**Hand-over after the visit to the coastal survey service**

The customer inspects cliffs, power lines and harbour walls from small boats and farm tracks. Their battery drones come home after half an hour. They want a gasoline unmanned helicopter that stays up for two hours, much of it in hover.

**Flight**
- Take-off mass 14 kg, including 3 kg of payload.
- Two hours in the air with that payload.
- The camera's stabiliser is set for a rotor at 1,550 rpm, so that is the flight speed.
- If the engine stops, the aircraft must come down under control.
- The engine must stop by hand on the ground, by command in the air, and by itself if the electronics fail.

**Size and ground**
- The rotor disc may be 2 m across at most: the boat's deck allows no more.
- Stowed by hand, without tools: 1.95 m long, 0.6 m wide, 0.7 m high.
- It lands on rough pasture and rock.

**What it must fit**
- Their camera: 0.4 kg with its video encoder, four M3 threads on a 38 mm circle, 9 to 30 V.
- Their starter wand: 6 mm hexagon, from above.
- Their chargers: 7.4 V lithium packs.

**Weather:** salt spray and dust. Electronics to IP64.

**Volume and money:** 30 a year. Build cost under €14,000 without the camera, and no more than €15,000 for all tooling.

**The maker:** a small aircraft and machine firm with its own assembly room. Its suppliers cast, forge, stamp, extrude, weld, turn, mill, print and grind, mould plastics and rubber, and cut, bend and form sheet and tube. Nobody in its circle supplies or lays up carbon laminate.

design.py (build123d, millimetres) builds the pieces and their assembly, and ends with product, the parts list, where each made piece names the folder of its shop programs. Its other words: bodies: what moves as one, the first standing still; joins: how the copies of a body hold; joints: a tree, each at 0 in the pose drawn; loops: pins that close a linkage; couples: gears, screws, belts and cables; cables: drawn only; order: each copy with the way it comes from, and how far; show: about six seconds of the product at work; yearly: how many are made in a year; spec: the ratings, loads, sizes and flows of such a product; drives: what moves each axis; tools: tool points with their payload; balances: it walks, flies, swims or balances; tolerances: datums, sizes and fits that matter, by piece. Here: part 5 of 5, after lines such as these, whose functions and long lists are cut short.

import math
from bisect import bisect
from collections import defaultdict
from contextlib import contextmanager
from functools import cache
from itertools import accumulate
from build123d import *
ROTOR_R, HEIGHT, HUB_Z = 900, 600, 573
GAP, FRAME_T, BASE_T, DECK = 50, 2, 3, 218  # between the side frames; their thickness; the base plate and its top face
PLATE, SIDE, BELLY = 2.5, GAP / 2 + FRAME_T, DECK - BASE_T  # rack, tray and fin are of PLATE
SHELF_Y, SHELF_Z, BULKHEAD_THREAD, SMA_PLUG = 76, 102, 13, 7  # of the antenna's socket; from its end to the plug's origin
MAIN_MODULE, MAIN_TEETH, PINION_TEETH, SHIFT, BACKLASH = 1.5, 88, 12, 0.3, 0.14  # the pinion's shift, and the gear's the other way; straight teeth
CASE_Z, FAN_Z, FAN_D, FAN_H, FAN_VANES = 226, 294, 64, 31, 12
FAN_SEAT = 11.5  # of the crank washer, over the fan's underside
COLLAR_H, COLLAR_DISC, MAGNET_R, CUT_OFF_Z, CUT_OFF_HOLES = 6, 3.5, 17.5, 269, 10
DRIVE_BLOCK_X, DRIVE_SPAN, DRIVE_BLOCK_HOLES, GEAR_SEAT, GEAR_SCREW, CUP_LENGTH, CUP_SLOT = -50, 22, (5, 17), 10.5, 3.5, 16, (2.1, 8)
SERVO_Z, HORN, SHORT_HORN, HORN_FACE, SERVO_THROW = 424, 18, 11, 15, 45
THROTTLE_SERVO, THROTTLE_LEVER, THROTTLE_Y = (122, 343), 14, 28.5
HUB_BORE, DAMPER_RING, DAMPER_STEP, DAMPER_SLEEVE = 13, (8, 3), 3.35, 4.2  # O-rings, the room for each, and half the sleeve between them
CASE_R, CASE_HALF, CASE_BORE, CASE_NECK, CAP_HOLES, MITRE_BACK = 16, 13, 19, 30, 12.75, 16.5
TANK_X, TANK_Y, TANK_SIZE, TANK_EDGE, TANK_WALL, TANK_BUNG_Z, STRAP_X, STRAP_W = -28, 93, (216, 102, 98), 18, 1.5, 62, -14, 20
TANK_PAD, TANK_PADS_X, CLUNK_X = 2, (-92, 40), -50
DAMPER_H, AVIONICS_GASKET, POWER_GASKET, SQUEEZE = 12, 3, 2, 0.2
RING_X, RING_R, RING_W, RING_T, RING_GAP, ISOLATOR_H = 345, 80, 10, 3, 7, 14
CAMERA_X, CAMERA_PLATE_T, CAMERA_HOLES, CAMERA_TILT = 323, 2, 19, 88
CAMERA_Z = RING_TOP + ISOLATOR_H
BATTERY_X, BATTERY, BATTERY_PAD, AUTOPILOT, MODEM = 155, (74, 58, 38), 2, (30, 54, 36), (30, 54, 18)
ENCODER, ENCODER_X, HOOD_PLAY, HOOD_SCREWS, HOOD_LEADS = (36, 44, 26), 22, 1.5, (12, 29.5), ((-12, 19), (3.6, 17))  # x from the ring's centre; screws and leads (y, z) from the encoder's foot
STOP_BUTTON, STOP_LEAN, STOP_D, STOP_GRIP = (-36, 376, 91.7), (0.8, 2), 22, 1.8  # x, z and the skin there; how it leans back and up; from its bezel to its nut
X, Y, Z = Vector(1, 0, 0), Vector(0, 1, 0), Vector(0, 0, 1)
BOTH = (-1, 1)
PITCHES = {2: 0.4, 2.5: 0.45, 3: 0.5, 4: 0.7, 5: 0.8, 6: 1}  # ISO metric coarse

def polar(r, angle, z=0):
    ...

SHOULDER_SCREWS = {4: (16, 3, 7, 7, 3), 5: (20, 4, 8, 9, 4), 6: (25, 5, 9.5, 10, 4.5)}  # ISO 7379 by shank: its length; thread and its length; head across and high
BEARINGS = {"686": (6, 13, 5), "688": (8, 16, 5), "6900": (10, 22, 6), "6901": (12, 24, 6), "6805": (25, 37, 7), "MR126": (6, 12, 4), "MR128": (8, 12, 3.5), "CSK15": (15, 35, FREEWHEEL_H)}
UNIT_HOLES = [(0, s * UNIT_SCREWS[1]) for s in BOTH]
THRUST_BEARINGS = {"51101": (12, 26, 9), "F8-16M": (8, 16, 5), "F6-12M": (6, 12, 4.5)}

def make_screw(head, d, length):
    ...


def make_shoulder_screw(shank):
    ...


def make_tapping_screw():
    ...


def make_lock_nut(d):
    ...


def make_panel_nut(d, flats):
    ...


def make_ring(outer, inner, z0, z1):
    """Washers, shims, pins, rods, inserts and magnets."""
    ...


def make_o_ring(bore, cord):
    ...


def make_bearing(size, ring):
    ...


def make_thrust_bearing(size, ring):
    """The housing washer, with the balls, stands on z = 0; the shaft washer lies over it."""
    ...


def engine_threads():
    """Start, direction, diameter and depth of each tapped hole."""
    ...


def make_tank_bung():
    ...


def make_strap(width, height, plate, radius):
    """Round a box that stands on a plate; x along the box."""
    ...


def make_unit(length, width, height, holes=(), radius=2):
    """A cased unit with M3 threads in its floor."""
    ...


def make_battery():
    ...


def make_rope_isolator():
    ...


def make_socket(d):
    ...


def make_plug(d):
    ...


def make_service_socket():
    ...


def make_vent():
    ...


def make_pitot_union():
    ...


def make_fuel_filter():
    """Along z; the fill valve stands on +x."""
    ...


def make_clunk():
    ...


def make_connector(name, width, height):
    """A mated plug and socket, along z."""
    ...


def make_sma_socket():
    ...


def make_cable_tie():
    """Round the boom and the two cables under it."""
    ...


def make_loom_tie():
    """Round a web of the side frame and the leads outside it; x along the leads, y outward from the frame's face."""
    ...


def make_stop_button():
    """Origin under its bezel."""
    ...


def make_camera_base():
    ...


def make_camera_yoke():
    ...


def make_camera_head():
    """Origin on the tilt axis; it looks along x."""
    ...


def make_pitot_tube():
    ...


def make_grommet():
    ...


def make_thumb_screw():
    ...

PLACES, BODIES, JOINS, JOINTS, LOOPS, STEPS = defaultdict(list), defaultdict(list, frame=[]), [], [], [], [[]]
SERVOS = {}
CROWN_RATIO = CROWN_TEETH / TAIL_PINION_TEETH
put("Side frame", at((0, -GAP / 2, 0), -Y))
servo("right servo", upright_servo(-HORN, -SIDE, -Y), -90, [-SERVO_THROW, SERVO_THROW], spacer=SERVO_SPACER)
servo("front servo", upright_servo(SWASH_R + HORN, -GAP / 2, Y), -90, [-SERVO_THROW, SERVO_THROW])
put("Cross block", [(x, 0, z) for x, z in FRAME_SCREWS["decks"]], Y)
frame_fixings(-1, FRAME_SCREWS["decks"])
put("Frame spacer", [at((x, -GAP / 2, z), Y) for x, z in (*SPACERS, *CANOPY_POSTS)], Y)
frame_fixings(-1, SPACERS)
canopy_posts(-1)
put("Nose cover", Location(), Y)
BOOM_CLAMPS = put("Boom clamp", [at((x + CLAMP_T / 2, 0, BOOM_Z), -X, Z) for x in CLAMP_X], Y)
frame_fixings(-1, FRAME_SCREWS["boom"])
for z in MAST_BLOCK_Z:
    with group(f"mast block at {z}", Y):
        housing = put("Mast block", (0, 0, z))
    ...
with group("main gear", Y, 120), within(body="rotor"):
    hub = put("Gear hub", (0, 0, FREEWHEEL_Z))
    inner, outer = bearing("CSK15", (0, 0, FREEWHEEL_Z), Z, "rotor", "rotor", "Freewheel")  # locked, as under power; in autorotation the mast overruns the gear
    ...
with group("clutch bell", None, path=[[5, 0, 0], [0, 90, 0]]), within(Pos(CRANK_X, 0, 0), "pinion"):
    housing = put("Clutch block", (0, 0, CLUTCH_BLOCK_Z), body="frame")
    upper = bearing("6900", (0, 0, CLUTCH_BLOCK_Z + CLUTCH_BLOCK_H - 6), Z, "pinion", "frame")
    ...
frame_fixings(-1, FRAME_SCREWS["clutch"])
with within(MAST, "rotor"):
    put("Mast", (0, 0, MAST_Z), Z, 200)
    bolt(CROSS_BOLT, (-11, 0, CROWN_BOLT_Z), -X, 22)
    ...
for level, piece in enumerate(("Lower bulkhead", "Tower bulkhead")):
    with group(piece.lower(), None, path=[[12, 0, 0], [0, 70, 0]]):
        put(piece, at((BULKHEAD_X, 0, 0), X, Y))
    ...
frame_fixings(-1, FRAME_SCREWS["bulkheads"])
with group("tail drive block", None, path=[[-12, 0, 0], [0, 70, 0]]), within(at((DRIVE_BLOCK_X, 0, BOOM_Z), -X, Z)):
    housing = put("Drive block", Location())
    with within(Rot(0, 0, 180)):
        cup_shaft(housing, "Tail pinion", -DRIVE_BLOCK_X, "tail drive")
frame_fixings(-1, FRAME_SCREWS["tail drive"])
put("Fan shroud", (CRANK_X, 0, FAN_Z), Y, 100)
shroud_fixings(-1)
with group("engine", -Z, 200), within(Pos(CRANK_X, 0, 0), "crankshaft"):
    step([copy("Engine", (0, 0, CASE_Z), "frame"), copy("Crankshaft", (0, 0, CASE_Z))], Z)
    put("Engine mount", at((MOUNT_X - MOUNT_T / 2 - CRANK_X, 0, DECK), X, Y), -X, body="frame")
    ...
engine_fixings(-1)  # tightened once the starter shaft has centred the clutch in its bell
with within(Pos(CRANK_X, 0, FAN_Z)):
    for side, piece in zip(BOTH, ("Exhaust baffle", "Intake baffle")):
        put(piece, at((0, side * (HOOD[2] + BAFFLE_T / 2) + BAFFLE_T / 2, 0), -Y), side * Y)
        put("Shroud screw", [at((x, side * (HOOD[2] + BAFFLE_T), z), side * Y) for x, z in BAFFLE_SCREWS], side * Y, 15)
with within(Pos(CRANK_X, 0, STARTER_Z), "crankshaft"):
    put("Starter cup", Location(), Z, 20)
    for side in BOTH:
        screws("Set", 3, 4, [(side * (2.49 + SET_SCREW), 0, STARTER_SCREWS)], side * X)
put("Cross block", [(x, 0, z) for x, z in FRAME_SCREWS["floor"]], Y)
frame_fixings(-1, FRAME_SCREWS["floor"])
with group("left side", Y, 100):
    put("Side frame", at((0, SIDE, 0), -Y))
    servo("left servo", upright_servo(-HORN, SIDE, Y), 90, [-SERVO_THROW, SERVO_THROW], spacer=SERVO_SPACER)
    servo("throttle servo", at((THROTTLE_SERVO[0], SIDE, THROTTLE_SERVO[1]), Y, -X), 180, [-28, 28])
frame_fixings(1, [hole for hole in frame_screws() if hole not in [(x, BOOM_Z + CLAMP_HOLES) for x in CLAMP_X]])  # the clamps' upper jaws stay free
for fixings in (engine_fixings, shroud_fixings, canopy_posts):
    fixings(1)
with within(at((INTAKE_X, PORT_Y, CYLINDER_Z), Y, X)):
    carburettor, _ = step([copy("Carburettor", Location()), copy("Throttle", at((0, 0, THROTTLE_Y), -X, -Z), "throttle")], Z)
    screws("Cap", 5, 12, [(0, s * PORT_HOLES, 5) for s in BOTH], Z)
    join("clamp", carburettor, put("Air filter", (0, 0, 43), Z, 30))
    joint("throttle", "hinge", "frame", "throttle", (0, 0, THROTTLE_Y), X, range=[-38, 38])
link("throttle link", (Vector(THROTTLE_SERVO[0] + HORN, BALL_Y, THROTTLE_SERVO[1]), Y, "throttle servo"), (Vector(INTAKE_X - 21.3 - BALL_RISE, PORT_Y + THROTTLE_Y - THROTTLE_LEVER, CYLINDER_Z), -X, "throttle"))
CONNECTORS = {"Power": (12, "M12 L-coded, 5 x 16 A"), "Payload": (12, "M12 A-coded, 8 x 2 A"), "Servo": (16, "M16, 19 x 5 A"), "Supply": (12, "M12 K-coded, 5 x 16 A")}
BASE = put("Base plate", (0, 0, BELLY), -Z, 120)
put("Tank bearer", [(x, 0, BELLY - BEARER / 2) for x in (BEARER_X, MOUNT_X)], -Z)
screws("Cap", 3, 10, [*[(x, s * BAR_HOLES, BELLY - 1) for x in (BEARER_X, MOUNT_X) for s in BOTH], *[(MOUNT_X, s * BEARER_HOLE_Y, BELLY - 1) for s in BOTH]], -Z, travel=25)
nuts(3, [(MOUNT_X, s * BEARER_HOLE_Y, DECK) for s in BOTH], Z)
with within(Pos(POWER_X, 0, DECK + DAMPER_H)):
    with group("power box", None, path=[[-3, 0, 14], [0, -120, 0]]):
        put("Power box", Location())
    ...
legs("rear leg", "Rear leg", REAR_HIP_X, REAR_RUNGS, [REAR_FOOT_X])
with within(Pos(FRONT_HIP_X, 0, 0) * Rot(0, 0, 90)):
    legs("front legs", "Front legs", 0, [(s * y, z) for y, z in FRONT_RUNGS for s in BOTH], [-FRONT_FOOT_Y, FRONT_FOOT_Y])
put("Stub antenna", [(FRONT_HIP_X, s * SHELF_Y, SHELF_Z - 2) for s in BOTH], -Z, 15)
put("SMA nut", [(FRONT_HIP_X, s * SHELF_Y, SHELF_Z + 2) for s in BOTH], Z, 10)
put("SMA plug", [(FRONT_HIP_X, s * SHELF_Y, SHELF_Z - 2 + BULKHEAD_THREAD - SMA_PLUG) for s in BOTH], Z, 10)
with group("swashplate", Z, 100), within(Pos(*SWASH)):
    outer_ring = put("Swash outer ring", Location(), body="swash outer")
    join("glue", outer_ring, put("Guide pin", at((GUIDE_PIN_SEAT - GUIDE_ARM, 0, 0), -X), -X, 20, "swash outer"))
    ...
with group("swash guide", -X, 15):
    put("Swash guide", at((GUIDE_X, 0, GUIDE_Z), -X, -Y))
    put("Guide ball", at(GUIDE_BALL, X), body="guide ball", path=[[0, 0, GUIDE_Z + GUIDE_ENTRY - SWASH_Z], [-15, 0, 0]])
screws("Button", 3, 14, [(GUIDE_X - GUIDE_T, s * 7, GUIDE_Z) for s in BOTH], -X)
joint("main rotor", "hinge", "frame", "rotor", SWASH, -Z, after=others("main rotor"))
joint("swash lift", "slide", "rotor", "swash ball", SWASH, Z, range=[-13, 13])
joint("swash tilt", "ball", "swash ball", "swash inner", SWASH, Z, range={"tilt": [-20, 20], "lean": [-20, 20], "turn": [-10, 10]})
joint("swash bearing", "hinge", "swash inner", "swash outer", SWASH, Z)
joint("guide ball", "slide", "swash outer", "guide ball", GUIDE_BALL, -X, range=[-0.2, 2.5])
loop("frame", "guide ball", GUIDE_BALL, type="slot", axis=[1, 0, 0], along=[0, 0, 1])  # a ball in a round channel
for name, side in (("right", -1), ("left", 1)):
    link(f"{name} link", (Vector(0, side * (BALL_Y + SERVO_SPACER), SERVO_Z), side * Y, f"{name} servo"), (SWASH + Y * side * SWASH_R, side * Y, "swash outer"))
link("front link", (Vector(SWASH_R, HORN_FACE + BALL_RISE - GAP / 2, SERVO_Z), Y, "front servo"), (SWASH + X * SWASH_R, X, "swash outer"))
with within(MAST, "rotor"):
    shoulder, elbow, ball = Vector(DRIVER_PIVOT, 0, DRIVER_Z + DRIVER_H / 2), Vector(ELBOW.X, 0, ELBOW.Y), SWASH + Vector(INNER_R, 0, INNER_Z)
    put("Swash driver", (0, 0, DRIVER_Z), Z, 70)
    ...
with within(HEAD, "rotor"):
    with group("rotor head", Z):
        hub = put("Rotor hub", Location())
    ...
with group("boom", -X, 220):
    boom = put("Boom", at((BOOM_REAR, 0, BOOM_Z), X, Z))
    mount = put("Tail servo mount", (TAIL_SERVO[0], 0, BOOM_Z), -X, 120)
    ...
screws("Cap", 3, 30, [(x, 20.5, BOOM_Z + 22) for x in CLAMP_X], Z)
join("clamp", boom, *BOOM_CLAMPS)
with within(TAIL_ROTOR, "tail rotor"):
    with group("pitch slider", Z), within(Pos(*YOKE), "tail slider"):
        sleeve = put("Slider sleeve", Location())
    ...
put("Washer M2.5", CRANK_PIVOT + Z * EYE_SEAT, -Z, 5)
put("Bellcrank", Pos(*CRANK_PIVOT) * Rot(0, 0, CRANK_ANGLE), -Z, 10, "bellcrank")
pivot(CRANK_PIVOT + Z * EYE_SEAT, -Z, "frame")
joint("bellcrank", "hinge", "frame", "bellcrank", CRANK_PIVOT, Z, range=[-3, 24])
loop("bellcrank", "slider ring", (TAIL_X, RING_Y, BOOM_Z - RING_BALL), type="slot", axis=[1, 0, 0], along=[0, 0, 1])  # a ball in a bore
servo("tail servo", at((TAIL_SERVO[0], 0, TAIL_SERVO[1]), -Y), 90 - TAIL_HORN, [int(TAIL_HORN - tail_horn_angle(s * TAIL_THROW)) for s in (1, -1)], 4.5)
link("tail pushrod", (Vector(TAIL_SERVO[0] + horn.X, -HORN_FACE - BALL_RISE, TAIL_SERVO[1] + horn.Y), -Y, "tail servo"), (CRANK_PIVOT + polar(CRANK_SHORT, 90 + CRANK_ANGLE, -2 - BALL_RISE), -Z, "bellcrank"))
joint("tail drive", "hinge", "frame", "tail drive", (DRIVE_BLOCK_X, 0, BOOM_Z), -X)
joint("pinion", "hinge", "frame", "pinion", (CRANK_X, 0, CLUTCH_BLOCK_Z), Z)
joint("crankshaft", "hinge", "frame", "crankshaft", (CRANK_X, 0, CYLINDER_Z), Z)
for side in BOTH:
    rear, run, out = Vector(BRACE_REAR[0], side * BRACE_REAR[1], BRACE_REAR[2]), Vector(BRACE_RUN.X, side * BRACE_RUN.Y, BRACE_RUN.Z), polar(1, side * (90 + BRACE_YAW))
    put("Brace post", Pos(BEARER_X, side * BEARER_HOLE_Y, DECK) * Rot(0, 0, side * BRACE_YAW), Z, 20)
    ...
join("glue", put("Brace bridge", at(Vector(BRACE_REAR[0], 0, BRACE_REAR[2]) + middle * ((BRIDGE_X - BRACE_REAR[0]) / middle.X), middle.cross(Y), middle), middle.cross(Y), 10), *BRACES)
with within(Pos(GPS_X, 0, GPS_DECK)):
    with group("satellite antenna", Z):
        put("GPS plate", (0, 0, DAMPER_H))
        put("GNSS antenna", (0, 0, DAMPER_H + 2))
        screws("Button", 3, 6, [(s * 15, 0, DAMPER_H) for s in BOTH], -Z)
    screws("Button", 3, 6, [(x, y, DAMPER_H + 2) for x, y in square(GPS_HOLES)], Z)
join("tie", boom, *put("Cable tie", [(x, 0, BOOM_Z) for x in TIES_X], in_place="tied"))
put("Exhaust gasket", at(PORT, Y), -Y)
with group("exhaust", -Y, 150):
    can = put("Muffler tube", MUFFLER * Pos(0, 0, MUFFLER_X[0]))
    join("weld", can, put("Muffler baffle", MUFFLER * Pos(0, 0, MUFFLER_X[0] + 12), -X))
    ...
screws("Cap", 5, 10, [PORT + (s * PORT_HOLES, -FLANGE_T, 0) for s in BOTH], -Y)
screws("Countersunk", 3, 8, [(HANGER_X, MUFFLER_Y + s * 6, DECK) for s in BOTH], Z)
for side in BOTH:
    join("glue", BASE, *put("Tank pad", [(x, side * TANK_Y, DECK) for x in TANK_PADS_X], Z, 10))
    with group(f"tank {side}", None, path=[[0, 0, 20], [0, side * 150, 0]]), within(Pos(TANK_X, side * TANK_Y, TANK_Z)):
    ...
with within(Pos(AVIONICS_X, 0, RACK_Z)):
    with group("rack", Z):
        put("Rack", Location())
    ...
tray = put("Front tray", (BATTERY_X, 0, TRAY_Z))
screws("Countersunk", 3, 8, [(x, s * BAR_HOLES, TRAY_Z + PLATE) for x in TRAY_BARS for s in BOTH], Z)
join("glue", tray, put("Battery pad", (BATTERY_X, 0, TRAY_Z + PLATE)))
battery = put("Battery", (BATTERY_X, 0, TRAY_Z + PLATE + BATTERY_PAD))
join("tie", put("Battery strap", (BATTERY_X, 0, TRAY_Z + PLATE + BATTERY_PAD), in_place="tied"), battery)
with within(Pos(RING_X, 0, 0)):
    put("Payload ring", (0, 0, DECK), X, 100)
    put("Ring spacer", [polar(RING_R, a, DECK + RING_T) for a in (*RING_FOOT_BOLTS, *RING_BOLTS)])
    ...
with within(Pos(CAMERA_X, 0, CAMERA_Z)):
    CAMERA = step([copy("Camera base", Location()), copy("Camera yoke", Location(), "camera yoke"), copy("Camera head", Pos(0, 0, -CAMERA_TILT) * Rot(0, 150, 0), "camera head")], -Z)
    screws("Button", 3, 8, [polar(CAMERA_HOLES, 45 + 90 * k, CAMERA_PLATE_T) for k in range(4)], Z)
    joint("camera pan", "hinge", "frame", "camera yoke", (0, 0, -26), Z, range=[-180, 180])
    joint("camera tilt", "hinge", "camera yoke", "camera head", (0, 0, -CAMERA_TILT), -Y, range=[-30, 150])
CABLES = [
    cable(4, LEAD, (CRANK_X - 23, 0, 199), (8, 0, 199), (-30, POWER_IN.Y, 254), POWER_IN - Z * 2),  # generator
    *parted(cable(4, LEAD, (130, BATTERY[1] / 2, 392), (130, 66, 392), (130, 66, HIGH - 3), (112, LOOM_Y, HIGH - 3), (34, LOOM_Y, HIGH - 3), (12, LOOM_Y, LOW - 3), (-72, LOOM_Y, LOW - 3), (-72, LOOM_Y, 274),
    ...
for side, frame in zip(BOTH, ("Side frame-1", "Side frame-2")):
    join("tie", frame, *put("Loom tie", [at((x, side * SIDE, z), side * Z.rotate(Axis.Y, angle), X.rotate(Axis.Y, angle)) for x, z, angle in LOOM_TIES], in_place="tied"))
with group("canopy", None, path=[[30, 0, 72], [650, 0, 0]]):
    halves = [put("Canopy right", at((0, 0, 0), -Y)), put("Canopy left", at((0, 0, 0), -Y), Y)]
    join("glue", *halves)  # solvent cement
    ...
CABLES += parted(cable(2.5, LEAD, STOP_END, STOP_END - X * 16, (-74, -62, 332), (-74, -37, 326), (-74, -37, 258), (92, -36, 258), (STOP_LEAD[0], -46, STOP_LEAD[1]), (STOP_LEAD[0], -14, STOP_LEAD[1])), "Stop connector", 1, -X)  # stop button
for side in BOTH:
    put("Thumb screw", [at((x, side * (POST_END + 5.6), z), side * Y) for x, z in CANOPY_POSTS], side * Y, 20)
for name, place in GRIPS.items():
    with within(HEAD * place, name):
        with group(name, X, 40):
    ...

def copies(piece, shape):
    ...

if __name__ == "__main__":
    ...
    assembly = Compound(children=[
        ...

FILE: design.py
        *copies("Cable tie", make_cable_tie()),  # Cable tie
        *copies("Cap screw M5x10, thread lock", make_screw("Cap", 5, 10)),  # Cap screw M5x10, thread lock
        *copies("Countersunk screw M3x8, thread lock", make_screw("Countersunk", 3, 8)),  # Countersunk screw M3x8, thread lock
        *copies("Clunk", make_clunk()),  # Clunk
        *copies("Tank bung", make_tank_bung()),  # Tank bung
        *copies("Tank strap", make_strap(*TANK_SIZE[1:], BASE_T + TANK_PAD, TANK_EDGE)),  # Tank strap
        *copies("Pitot union", make_pitot_union()),  # Pitot union
        *copies("Socket nut M6", make_panel_nut(6, 9)),  # Socket nut M6
        *copies("Autopilot", make_unit(*AUTOPILOT, UNIT_HOLES)),  # Autopilot
        *copies("Radio modem", make_unit(*MODEM, UNIT_HOLES)),  # Radio modem
        *copies("Service socket", make_service_socket()),  # Service socket
        *copies("Socket nut M9", make_panel_nut(9, 11)),  # Socket nut M9
        *copies("SMA socket", make_sma_socket()),  # SMA socket
        *copies("Vent", make_vent()),  # Vent
        *copies("Payload socket", make_socket(12)),  # Payload socket
        *copies("Payload plug", make_plug(12)),  # Payload plug
        *copies("Servo socket", make_socket(16)),  # Servo socket
        *copies("Socket nut M16", make_panel_nut(16, 19)),  # Socket nut M16
        *copies("Servo plug", make_plug(16)),  # Servo plug
        *copies("Battery", make_battery()),  # Battery
        *copies("Battery strap", make_strap(*BATTERY[1:], PLATE + BATTERY_PAD, 8)),  # Battery strap
        *copies("Pitot tube", make_pitot_tube()),  # Pitot tube
        *copies("Wire rope isolator", make_rope_isolator()),  # Wire rope isolator
        *copies("Video encoder", make_unit(*ENCODER, [(0, -12), (0, 12)])),  # Video encoder
        *copies("Camera base", make_camera_base()),  # Camera base
        *copies("Camera yoke", make_camera_yoke()),  # Camera yoke

        *copies("Camera head", make_camera_head()),  # Camera head
        *copies("Battery connector", make_connector("Battery connector", 20, 12)),  # Battery connector
        *copies("Lead connector", make_connector("Lead connector", 8, 5)),  # Lead connector
        *copies("Fuel filter", make_fuel_filter()),  # Fuel filter
        *copies("Grommet", make_grommet()),  # Grommet
        *copies("Thumb screw", make_thumb_screw()),  # Thumb screw
        *copies("Lock nut M5", make_lock_nut(5)),  # Lock nut M5
        *copies("Shoulder screw 5", make_shoulder_screw(5)),  # Shoulder screw 5
        *copies("Cap screw M8x16, thread lock", make_screw("Cap", 8, 16)),  # Cap screw M8x16, thread lock
        *copies("Ignition cut-off", make_unit(26, 34, 12, [(0, s * CUT_OFF_HOLES) for s in BOTH])),  # Ignition cut-off
        *copies("Supply socket", make_socket(12)),  # Supply socket
        *copies("Supply plug", make_plug(12)),  # Supply plug
        *copies("Cap screw M3x45, thread lock", make_screw("Cap", 3, 45)),  # Cap screw M3x45, thread lock
        *copies("Damper O-ring", make_o_ring(*DAMPER_RING)),  # Damper O-ring
        *copies("Mount screw", make_tapping_screw()),  # Mount screw
        *copies("Bearing MR128 inner", make_bearing("MR128", "inner")),  # Bearing MR128 inner
        *copies("Bearing MR128 outer", make_bearing("MR128", "outer")),  # Bearing MR128 outer
        *copies("Bearing MR126 inner", make_bearing("MR126", "inner")),  # Bearing MR126 inner
        *copies("Bearing MR126 outer", make_bearing("MR126", "outer")),  # Bearing MR126 outer
        *copies("Thrust bearing F6-12M inner", make_thrust_bearing("F6-12M", "inner")),  # Thrust bearing F6-12M inner
        *copies("Thrust bearing F6-12M outer", make_thrust_bearing("F6-12M", "outer")),  # Thrust bearing F6-12M outer
        *copies("Shim 6x8x0.5", make_ring(8, 6, 0, 0.5)),  # Shim 6x8x0.5
        *copies("Shoulder screw 4", make_shoulder_screw(4)),  # Shoulder screw 4
        *copies("Link rod M2.5x59", make_ring(2.5, 0, -59, 0)),  # Link rod M2.5x59
        *copies("Servo fuse block", make_unit(28, 44, 9)),  # Servo fuse block
        *copies("Loom tie", make_loom_tie()),  # Loom tie
        *copies("Stop button", make_stop_button()),  # Stop button
        *copies("Socket nut M22", make_panel_nut(STOP_D, 25)),  # Socket nut M22
        *copies("Stop connector", make_connector("Stop connector", 10, 7)),  # Stop connector
        *copies("Shoulder screw 6", make_shoulder_screw(6)),  # Shoulder screw 6
    ])


def thread(start, way, d, depth, male=False, pitch=None):
    return {"male": male, "d": d, "pitch": pitch or PITCHES[d], "from": list(Vector(start)), "to": list(Vector(start) + way * depth)}


def made(material, finish, *names):
    return {name: {"folder": name.lower().replace(" ", "_"), "material": material, "finish": finish} for name in names}


def bought(name, finish, grams, *threads, **words):
    return {"bought": name, "finish": finish, "grams": grams, **({"threads": list(threads)} if threads else {}), **words}


def floor_threads(holes):
    return [thread(p, Z, 3, 6.5) for p in holes]


def standard_parts():
    standards, out = {"Cap": "ISO4762", "Button": "ISO7380", "Countersunk": "ISO10642", "Set": "ISO4026"}, {}
    for name in PLACES:
        words = name.replace(",", "").split()
        if name.endswith("thread lock"):
            out[name] = {"bought": f"{standards[words[0]]} {words[2]}", "finish": "zinc flake steel"}
        elif name.startswith(("Lock nut", "Washer", "Link rod", "Post stud")):
            out[name] = {"bought": f"{dict(Lock='ISO10511', Washer='ISO7089').get(words[0], 'ROD')} {words[-1]}"}
        elif words[0] == "Bearing" and words[1] in BEARINGS:
            bore, outside, width = BEARINGS[words[1]]
            small = bought(f"sealed ball bearing {words[1]} {bore}x{outside}x{width}", "steel", round((outside ** 2 - bore ** 2) * width / 500, 1))
            out[name] = small if words[1].startswith("MR") else {"bought": f"BEARING {words[1]}"}
        elif name.startswith("Shoulder screw"):
            length, d, threaded, across, high = SHOULDER_SCREWS[shank := int(words[2])]
            grams = round((shank ** 2 * length + d ** 2 * threaded + across ** 2 * high) / 170, 1)
            out[name] = bought(f"shoulder screw ISO 7379 {shank}x{length}, M{d}, class 12.9", "zinc flake steel", grams, thread((0, 0, -length), -Z, d, threaded, True))
        elif name.startswith("Thrust bearing"):
            bore, outside, width = THRUST_BEARINGS[words[2]]
            out[name] = bought(f"thrust ball bearing {words[2]} {bore}x{outside}x{width}", "steel", round((outside ** 2 - bore ** 2) * width / 450, 1))
    return out


CARBON, BLACK, BRIGHT = "#26282b plastic", "#1b1c1e anodised aluminium", "aluminium"
ENGINE = "two-stroke gasoline motor 29 cm3, 2.2 kW at 11400 rpm, 1.85 N m, magneto ignition"
SERVO = "sealed brushless digital servo 40x20, IP67, 7.4 V 3 A, 3.2 N m, 0.1 s per 60 degrees, with potentiometer and horn"
CAMERA_UNIT = "pan-tilt day and thermal camera gimbal 9 to 30 V 6 W, with direct-drive motors and encoders"
FREEWHEEL = "sprag clutch bearing CSK15 15x35x11, 17 N m"
GENERATOR, CARBURETTOR = "brushless three-phase generator 17 V 120 W, hollow shaft", "diaphragm carburettor 14 mm with insulator"
PIECES = {
    **made("phenolic laminate", CARBON, "Base plate", "Rack", "Front tray", "Tail blade"),
    **made("phenolic laminate", "#6d7a94 paint", "Blade upper", "Blade lower"),
    **made("phenolic laminate", "#5a4632 plastic", "Clutch liner"),
    **made("aluminium 6061-T6", BLACK, "Cross block", "Frame spacer", "Rung", "Canopy post", "Nut strip", "Tank bearer", "Hip block", "Foot", "Engine mount", "Clutch block", "Mast block", "Drive block",
           "Boom clamp", "Boom", "Brace", "Brace end", "Brace post", "Head cap", "Swash driver", "Follower arm", "Slider yoke", "Slider ring", "Bellcrank", "Payload ring", "Ring bracket"),
    **made("aluminium 7075-T6", BLACK, "Rotor hub", "Main grip", "Pitch arm", "Tail grip", "Gear hub", "Swash outer ring", "Fin", "Side frame", "Lower bulkhead", "Tower bulkhead", "Front legs", "Rear leg", "Mast collar"),
    **made("stainless spring steel 301", "stainless steel", "Blade spar"),
    **made("aluminium 6061-T6", BRIGHT, "Ring spacer", "Tail spacer", "Cooling fan", "Exhaust baffle", "Intake baffle", "Clutch bell", "Swash inner ring", "Drive tube", "Tail case", "Tail cap", "Tail socket", "Bearing holder", "GPS plate", "Camera plate"),
    **made("aluminium 6061-T6", "#6c6e70 anodised aluminium", "Power box", "Power lid"),
    **made("alloy steel 42CrMo4", "blackened steel", "Clutch", "Starter cup", "Freewheel sleeve"),
    **made("alloy steel 42CrMo4", "nickel", "Mast", "Spindle", "Tail hub", "Tail shaft", "Cup shaft", "Starter shaft"),
    **made("case-hardening steel 16MnCr5", "blackened steel", "Pinion"),
    **made("stainless steel 303", "stainless steel", "Crank washer", "Pivot bush", "Blade bush", "Tail blade bush", "Muffler hanger"),
    **made("copper", "copper", "Exhaust gasket"),
    **made("stainless steel 304", "stainless steel", "Header", "Exhaust flange", "Muffler tube", "Muffler front", "Muffler rear", "Muffler baffle", "Outlet"),
    **made("phosphor bronze", "bronze", "Slider sleeve"),
    **made("acetal (POM)", "black plastic", "Damper", "Damper sleeve"),
    **made("acetal (POM)", "white plastic", "Main gear"),
    **made("PA12", "black plastic", "Fan shroud", "Nose cover", "Swash guide", "Antenna bracket", "Brace clamp", "Brace bridge", "GPS saddle", "Tail servo mount", "Pitot holder", "Avionics lid", "Encoder hood"),
    **made("aluminium 6061-T6", "#d9dbdc paint", "Avionics box"),
    **made("silicone", "black rubber", "Avionics gasket", "Power gasket", "Encoder gasket"),
    **made("rubber EPDM", "black rubber", "Battery pad"),
    **made("rubber NBR", "black rubber", "Tank pad"),
    **made("HDPE", "#d5d8d0 plastic", "Fuel tank"),
    **made("ASA", "#566168 paint", "Canopy right", "Canopy left"),
    **made("FR4", "green", "Power board"),
    **standard_parts(),
    "Shroud screw": {"bought": "TAPPING 2.9x9.5"}, "Mount screw": {"bought": "TAPPING 2.9x9.5"}, "Pinion clip": {"bought": "DIN6799 8"}, "Guide pin": {"bought": "ISO2338 3x20", "finish": "stainless steel"}, "Sealing washer": {"bought": "NYLON M3"},
    "Drive pin": bought("slotted spring pin ISO 8752 2x12", "stainless steel", 0.2), "Swash circlip": bought("circlip DIN 471 25x1.2", "stainless steel", 1.9, flexible=True),
    "Heavy washer M3": bought("heavy washer DIN 7349 3.2x9x1, 200 HV", "zinc flake steel", 0.4),
    "Starter bush": bought("polymer plain bush 5x6x5", "black plastic", 0.06),
    "Insert M3": {"bought": "INSERT M3x4"}, "Damper O-ring": {"bought": "ORING 8x3", "material": "rubber NBR"}, "Holder O-ring": {"bought": "ORING 25x2"}, "Rotor speed magnet": {"bought": "MAGNET 4x2"},
    "Shim 8x10x1": bought("shim ring 8x10x1", "steel", 0.2), "Shim 6x8x0.5": bought("shim ring 6x8x0.5", "steel", 0.1),
    "Engine": bought(ENGINE, "aluminium", 1000, *[thread(*t) for t in engine_threads()]),
    "Crankshaft": bought(ENGINE, "steel", 380, thread((0, 0, FAN_Z + FAN_SEAT - 0.5 - CASE_Z), -Z, 6, 16), thread((0, 0, -24), Z, 5, 12)),
    "Generator": bought(GENERATOR, "black paint", 110), "Generator rotor": bought(GENERATOR, "steel", 60),
    "Carburettor": bought(CARBURETTOR, "aluminium", 105), "Throttle": bought(CARBURETTOR, "brass", 8, thread((THROTTLE_LEVER, 0, 21.3), -Z, 2.5, 4)),
    "Air filter": bought("conical pleated air filter 24 mm with hose clip", "#8f93ad paint", 45),
    "Freewheel CSK15 inner": bought(FREEWHEEL, "steel", 22), "Freewheel CSK15 outer": bought(FREEWHEEL, "steel", 38),
    "Crown gear": bought("bevel gear module 1, 75 teeth, acetal, bore 15 with cross hole", "white plastic", 36),
    "Tail pinion": bought("bevel gear module 1, 15 teeth, steel, bore 6", "steel", 14, thread((6, 0, -DRIVE_BLOCK_X - GEAR_SCREW), -X, 3, 3)),
    "Mitre gear": bought("mitre gear module 1, 16 teeth, case-hardened steel, bore 6", "steel", 8, thread((6, 0, MITRE_BACK - GEAR_SCREW), -X, 3, 3)),
    "Swash ball": bought("spherical plain bearing 12x22", "steel", 8), "Swash ball seat": bought("spherical plain bearing 12x22", "steel", 7),
    "Link ball": bought("ball link M2.5, ball 6", "steel", 0.7), "Link end": bought("ball link M2.5, ball 6", "black plastic", 0.5, thread((16, 0, 0), -X, 2.5, 9)),
    "Follower ball": bought("radius arm ball link 18, crossed eye", "steel", 0.7), "Follower link": bought("radius arm ball link 18, crossed eye", "black plastic", 0.7),
    "Tail link ball": bought("radius arm ball link 18", "steel", 0.7), "Tail link": bought("radius arm ball link 18", "black plastic", 0.7),
    "Ball stud": bought("ball stud M2.5, ball 5", "steel", 0.8, thread((0, 0, -4), -Z, 2.5, 5, True)),
    "Servo": bought(SERVO, "#2c2d30 plastic", 64), "Servo horn": bought(SERVO, "black paint", 6, *[thread((x, 0, HORN_FACE), -Z, 2.5, 4) for x in (SHORT_HORN, HORN)]),
    "Hall sensor": bought("Hall rotor speed sensor 5 V with M3 stud", "black plastic", 3, thread((0, 0, 0), Z, 3, 6, True)),
    "Tank bung": bought("expanding fuel tank bung 18 mm, NBR, with brass feed and vent tubes", "black rubber", 9, material="rubber NBR"),
    "Clunk": bought("weighted felt fuel pick-up 12 mm", "brass", 8), "Fuel filter": bought("in-line fuel filter with fill valve, 4 mm barbs", "aluminium", 9),
    "Tank strap": bought("hook-and-loop strap 20 mm", "#a3202c fabric", 9, material="fabric"), "Battery strap": bought("hook-and-loop strap 20 mm, short", "black fabric", 6, material="fabric"),
    "Battery": bought("Li-ion buffer battery 2S2P 7.4 V 6 Ah, 30 A, with protection, balancer and thermistor, in a gasketed case, IP67", "#2a4f9a plastic", 250),
    "Battery connector": bought("keyed, latching in-line plug and socket, 2 x 30 A, IP67", "#d8b62a plastic", 15), "Lead connector": bought("keyed, latching in-line plug and socket, 3 x 5 A, IP67", "black plastic", 1.5),
    "Stop connector": bought("keyed, latching in-line plug and socket, 2 x 5 A 600 V, IP67", "black plastic", 3),
    "Stop button": bought("latching stop button 22 mm, shut when pushed in, 400 V, IP65", "#4a4440 plastic", 12, thread((0, 0, 0), -Z, STOP_D, 8, True, 1)),
    "Ignition cut-off": bought("opto-isolated magneto cut-off relay 5 V, 400 V contact, shut without pulses, potted", "black plastic", 14, *floor_threads([(0, s * CUT_OFF_HOLES) for s in BOTH])),
    "Servo fuse block": bought("servo distributor with five 4 A fuses", "black plastic", 12),
    "Autopilot": bought("autopilot 6 to 18 V 2.5 W with inertial unit, barometer, airspeed sensor, GNSS receiver and governor", "#b02a25 paint", 90, *floor_threads(UNIT_HOLES)),
    "Radio modem": bought("radio modem 6 to 18 V 6 W, with antenna ports", "aluminium", 50, *floor_threads(UNIT_HOLES)),
    "Video encoder": bought("video encoder 9 to 30 V 3 W", "aluminium", 55, *floor_threads([(0, -12), (0, 12)])),
    "GNSS antenna": bought("active GNSS antenna 5 V, 57 mm", "#4b4d52 plastic", 50, *floor_threads([(-15, 0), (15, 0)])),
    "Gel mount": bought("gel vibration mount 14x12, M3 both ends", "stainless steel", 3, thread((0, 0, 0), Z, 3, 4.6), thread((0, 0, DAMPER_H), -Z, 3, 4.6)),
    "Wire rope isolator": bought("wire rope isolator 22x14, M3", "aluminium", 5, thread((0, 0, 0), Z, 3, 4), thread((0, 0, ISOLATOR_H), -Z, 3, 4)),
    **{f"{kind} socket": bought(f"keyed panel socket {rating}, IP67", "nickel", 0.75 * d, thread((0, 0, 0), -Z, d, 8, True, 1), thread((0, 0, 3), Z, d, 8, True, 1)) for kind, (d, rating) in CONNECTORS.items()},
    **{f"{kind} plug": bought(f"keyed cable plug {rating}, IP67", "black plastic", 0.8 * d, thread((0, 0, 3), Z, d, 8.5, False, 1)) for kind, (d, rating) in CONNECTORS.items()},
    **{f"Socket nut M{d}": bought(f"panel nut M{d}x1", "nickel", d / 10, thread((0, 0, 0), Z, d, 2.5, False, 1)) for d in (6, 9, 12, 16, STOP_D)},
    "Vent": bought("membrane vent M6 with O-ring, IP67", "stainless steel", 3, thread((0, 0, 0), -Z, 6, 7, True)),
    "Pitot union": bought("bulkhead hose union M6 with O-ring, 3 mm barbs", "brass", 3, thread((0, 0, 0), -Z, 6, 6, True)),
    "Service socket": bought("push-pull panel socket M9, 5 ways, IP68", "brass", 5, thread((0, 0, 0), -Z, 9, 8, True, 1)), "Guide ball": bought("pivot ball 6, bore 3", "steel", 0.6),
    "SMA plug": bought("SMA cable plug", "brass", 2, thread((0, 0, 2.5), Z, 6.35, 5, False, 0.706)),
    "SMA socket": bought("SMA bulkhead socket", "brass", 3, thread((0, 0, 0), -Z, 6.35, 8, True, 0.706), thread((0, 0, 2), Z, 6.35, 5, True, 0.706)), "SMA nut": bought("panel nut 1/4-36", "brass", 0.6, thread((0, 0, 0), Z, 6.35, 2.5, False, 0.706)),
    "Stub antenna": bought("swivel stub antenna with SMA bulkhead", "black plastic", 10, thread((0, 0, 0), Z, 6.35, BULKHEAD_THREAD, True, 0.706)),
    "Cable tie": bought("cable tie 4 mm", "#5f646d plastic", 0.6, flexible=True), "Loom tie": bought("cable tie 4 mm, short", "black plastic", 0.3, flexible=True),
    "Camera base": bought(CAMERA_UNIT, "black paint", 80, *[thread(polar(CAMERA_HOLES, 45 + 90 * k), -Z, 3, 7) for k in range(4)]),
    "Camera yoke": bought(CAMERA_UNIT, "black paint", 120), "Camera head": bought(CAMERA_UNIT, "black paint", 140),
    "Pitot tube": bought("pitot tube 4 x 114", "brass", 6), "Grommet": bought("canopy grommet 8 mm", "black rubber", 0.7, material="rubber EPDM"),
    "Thumb screw": bought("thumb screw M3x12 with nylon knob", "black plastic", 2, thread((0, 0, 0), -Z, 3, 12, True)),
}


def flight(rotor, collective, pitch, roll, yaw, throttle, pan, tilt):
    return {"move": {"main rotor": rotor, "right servo": collective - roll, "left servo": -collective - roll, "front servo": collective - pitch, "tail servo": yaw, "throttle servo": throttle,
                     "camera pan": pan, "camera tilt": tilt}, "seconds": 1.3, "steady": True}


product = {
    "name": "Unmanned helicopter drone",
    "yearly": 30,
    "pieces": PIECES,
    "bodies": BODIES,
    "joins": JOINS,
    "joints": JOINTS,
    "loops": LOOPS,
    "couples": [{"follows": "pinion", "drive": "main rotor", "ratio": MAIN_TEETH / PINION_TEETH, "between": ["Pinion-1", "Main gear-1"]},
                # A centrifugal clutch: the shoes stand 0.1 clear at idle, and their own mass presses them into the liner from about 5000 rpm
                {"follows": "crankshaft", "drive": "pinion", "ratio": 1, "between": ["Clutch-1", "Clutch liner-1"], "friction": True},
                {"follows": "tail drive", "drive": "main rotor", "ratio": CROWN_RATIO, "between": ["Tail pinion-1", "Crown gear-1"]},
                {"follows": "tail rotor", "drive": "tail drive", "ratio": 1, "between": ["Mitre gear-2", "Mitre gear-1"]}],
    "drives": [{"joint": "main rotor", "by": ["Engine-1", "Crankshaft-1"], "rated": 12, "peak": 13, "speed": 9300},
               *[{"joint": name, "by": parts, "rated": 1.2, "peak": 3.2, "speed": 600} for name, parts in SERVOS.items()],
               {"joint": "camera pan", "by": CAMERA[:2], "rated": 0.03, "peak": 0.08, "speed": 120},
               {"joint": "camera tilt", "by": CAMERA[1:], "rated": 0.03, "peak": 0.08, "speed": 120}],
    "tools": [{"on": "Camera plate-1", "at": [RING_X, 0, CAMERA_Z], "payload_kg": 3}],
    "tolerances": {"together": [["Rotor hub", "Mast"], ["Freewheel sleeve", "Mast"]]},  # the cross bolts' holes
    "balances": True,
    "cables": CABLES,
    "order": STEPS[0],
    "show": [flight(300, -14, 0, 0, 18, 10, 0, 0), flight(1020, 14, 0, 0, 28, 25, 180, 20), flight(1750, 6, 24, 0, 24, 18, 120, 60), flight(2480, 6, 0, 22, 33, 15, 60, 40), flight(2880, 0, 0, 0, 0, 0, 0, 0)],
    "spec": {"grams": 8700,
             "size": [1700, None, HEIGHT], "volts": 7.4, "use": "aircraft, outdoor", "rpm": 1550,
             "ip": 64},  # holds for the two boxes and their plugs, the encoder's hood, and the battery and servos, which are bought sealed; the gears run open
}
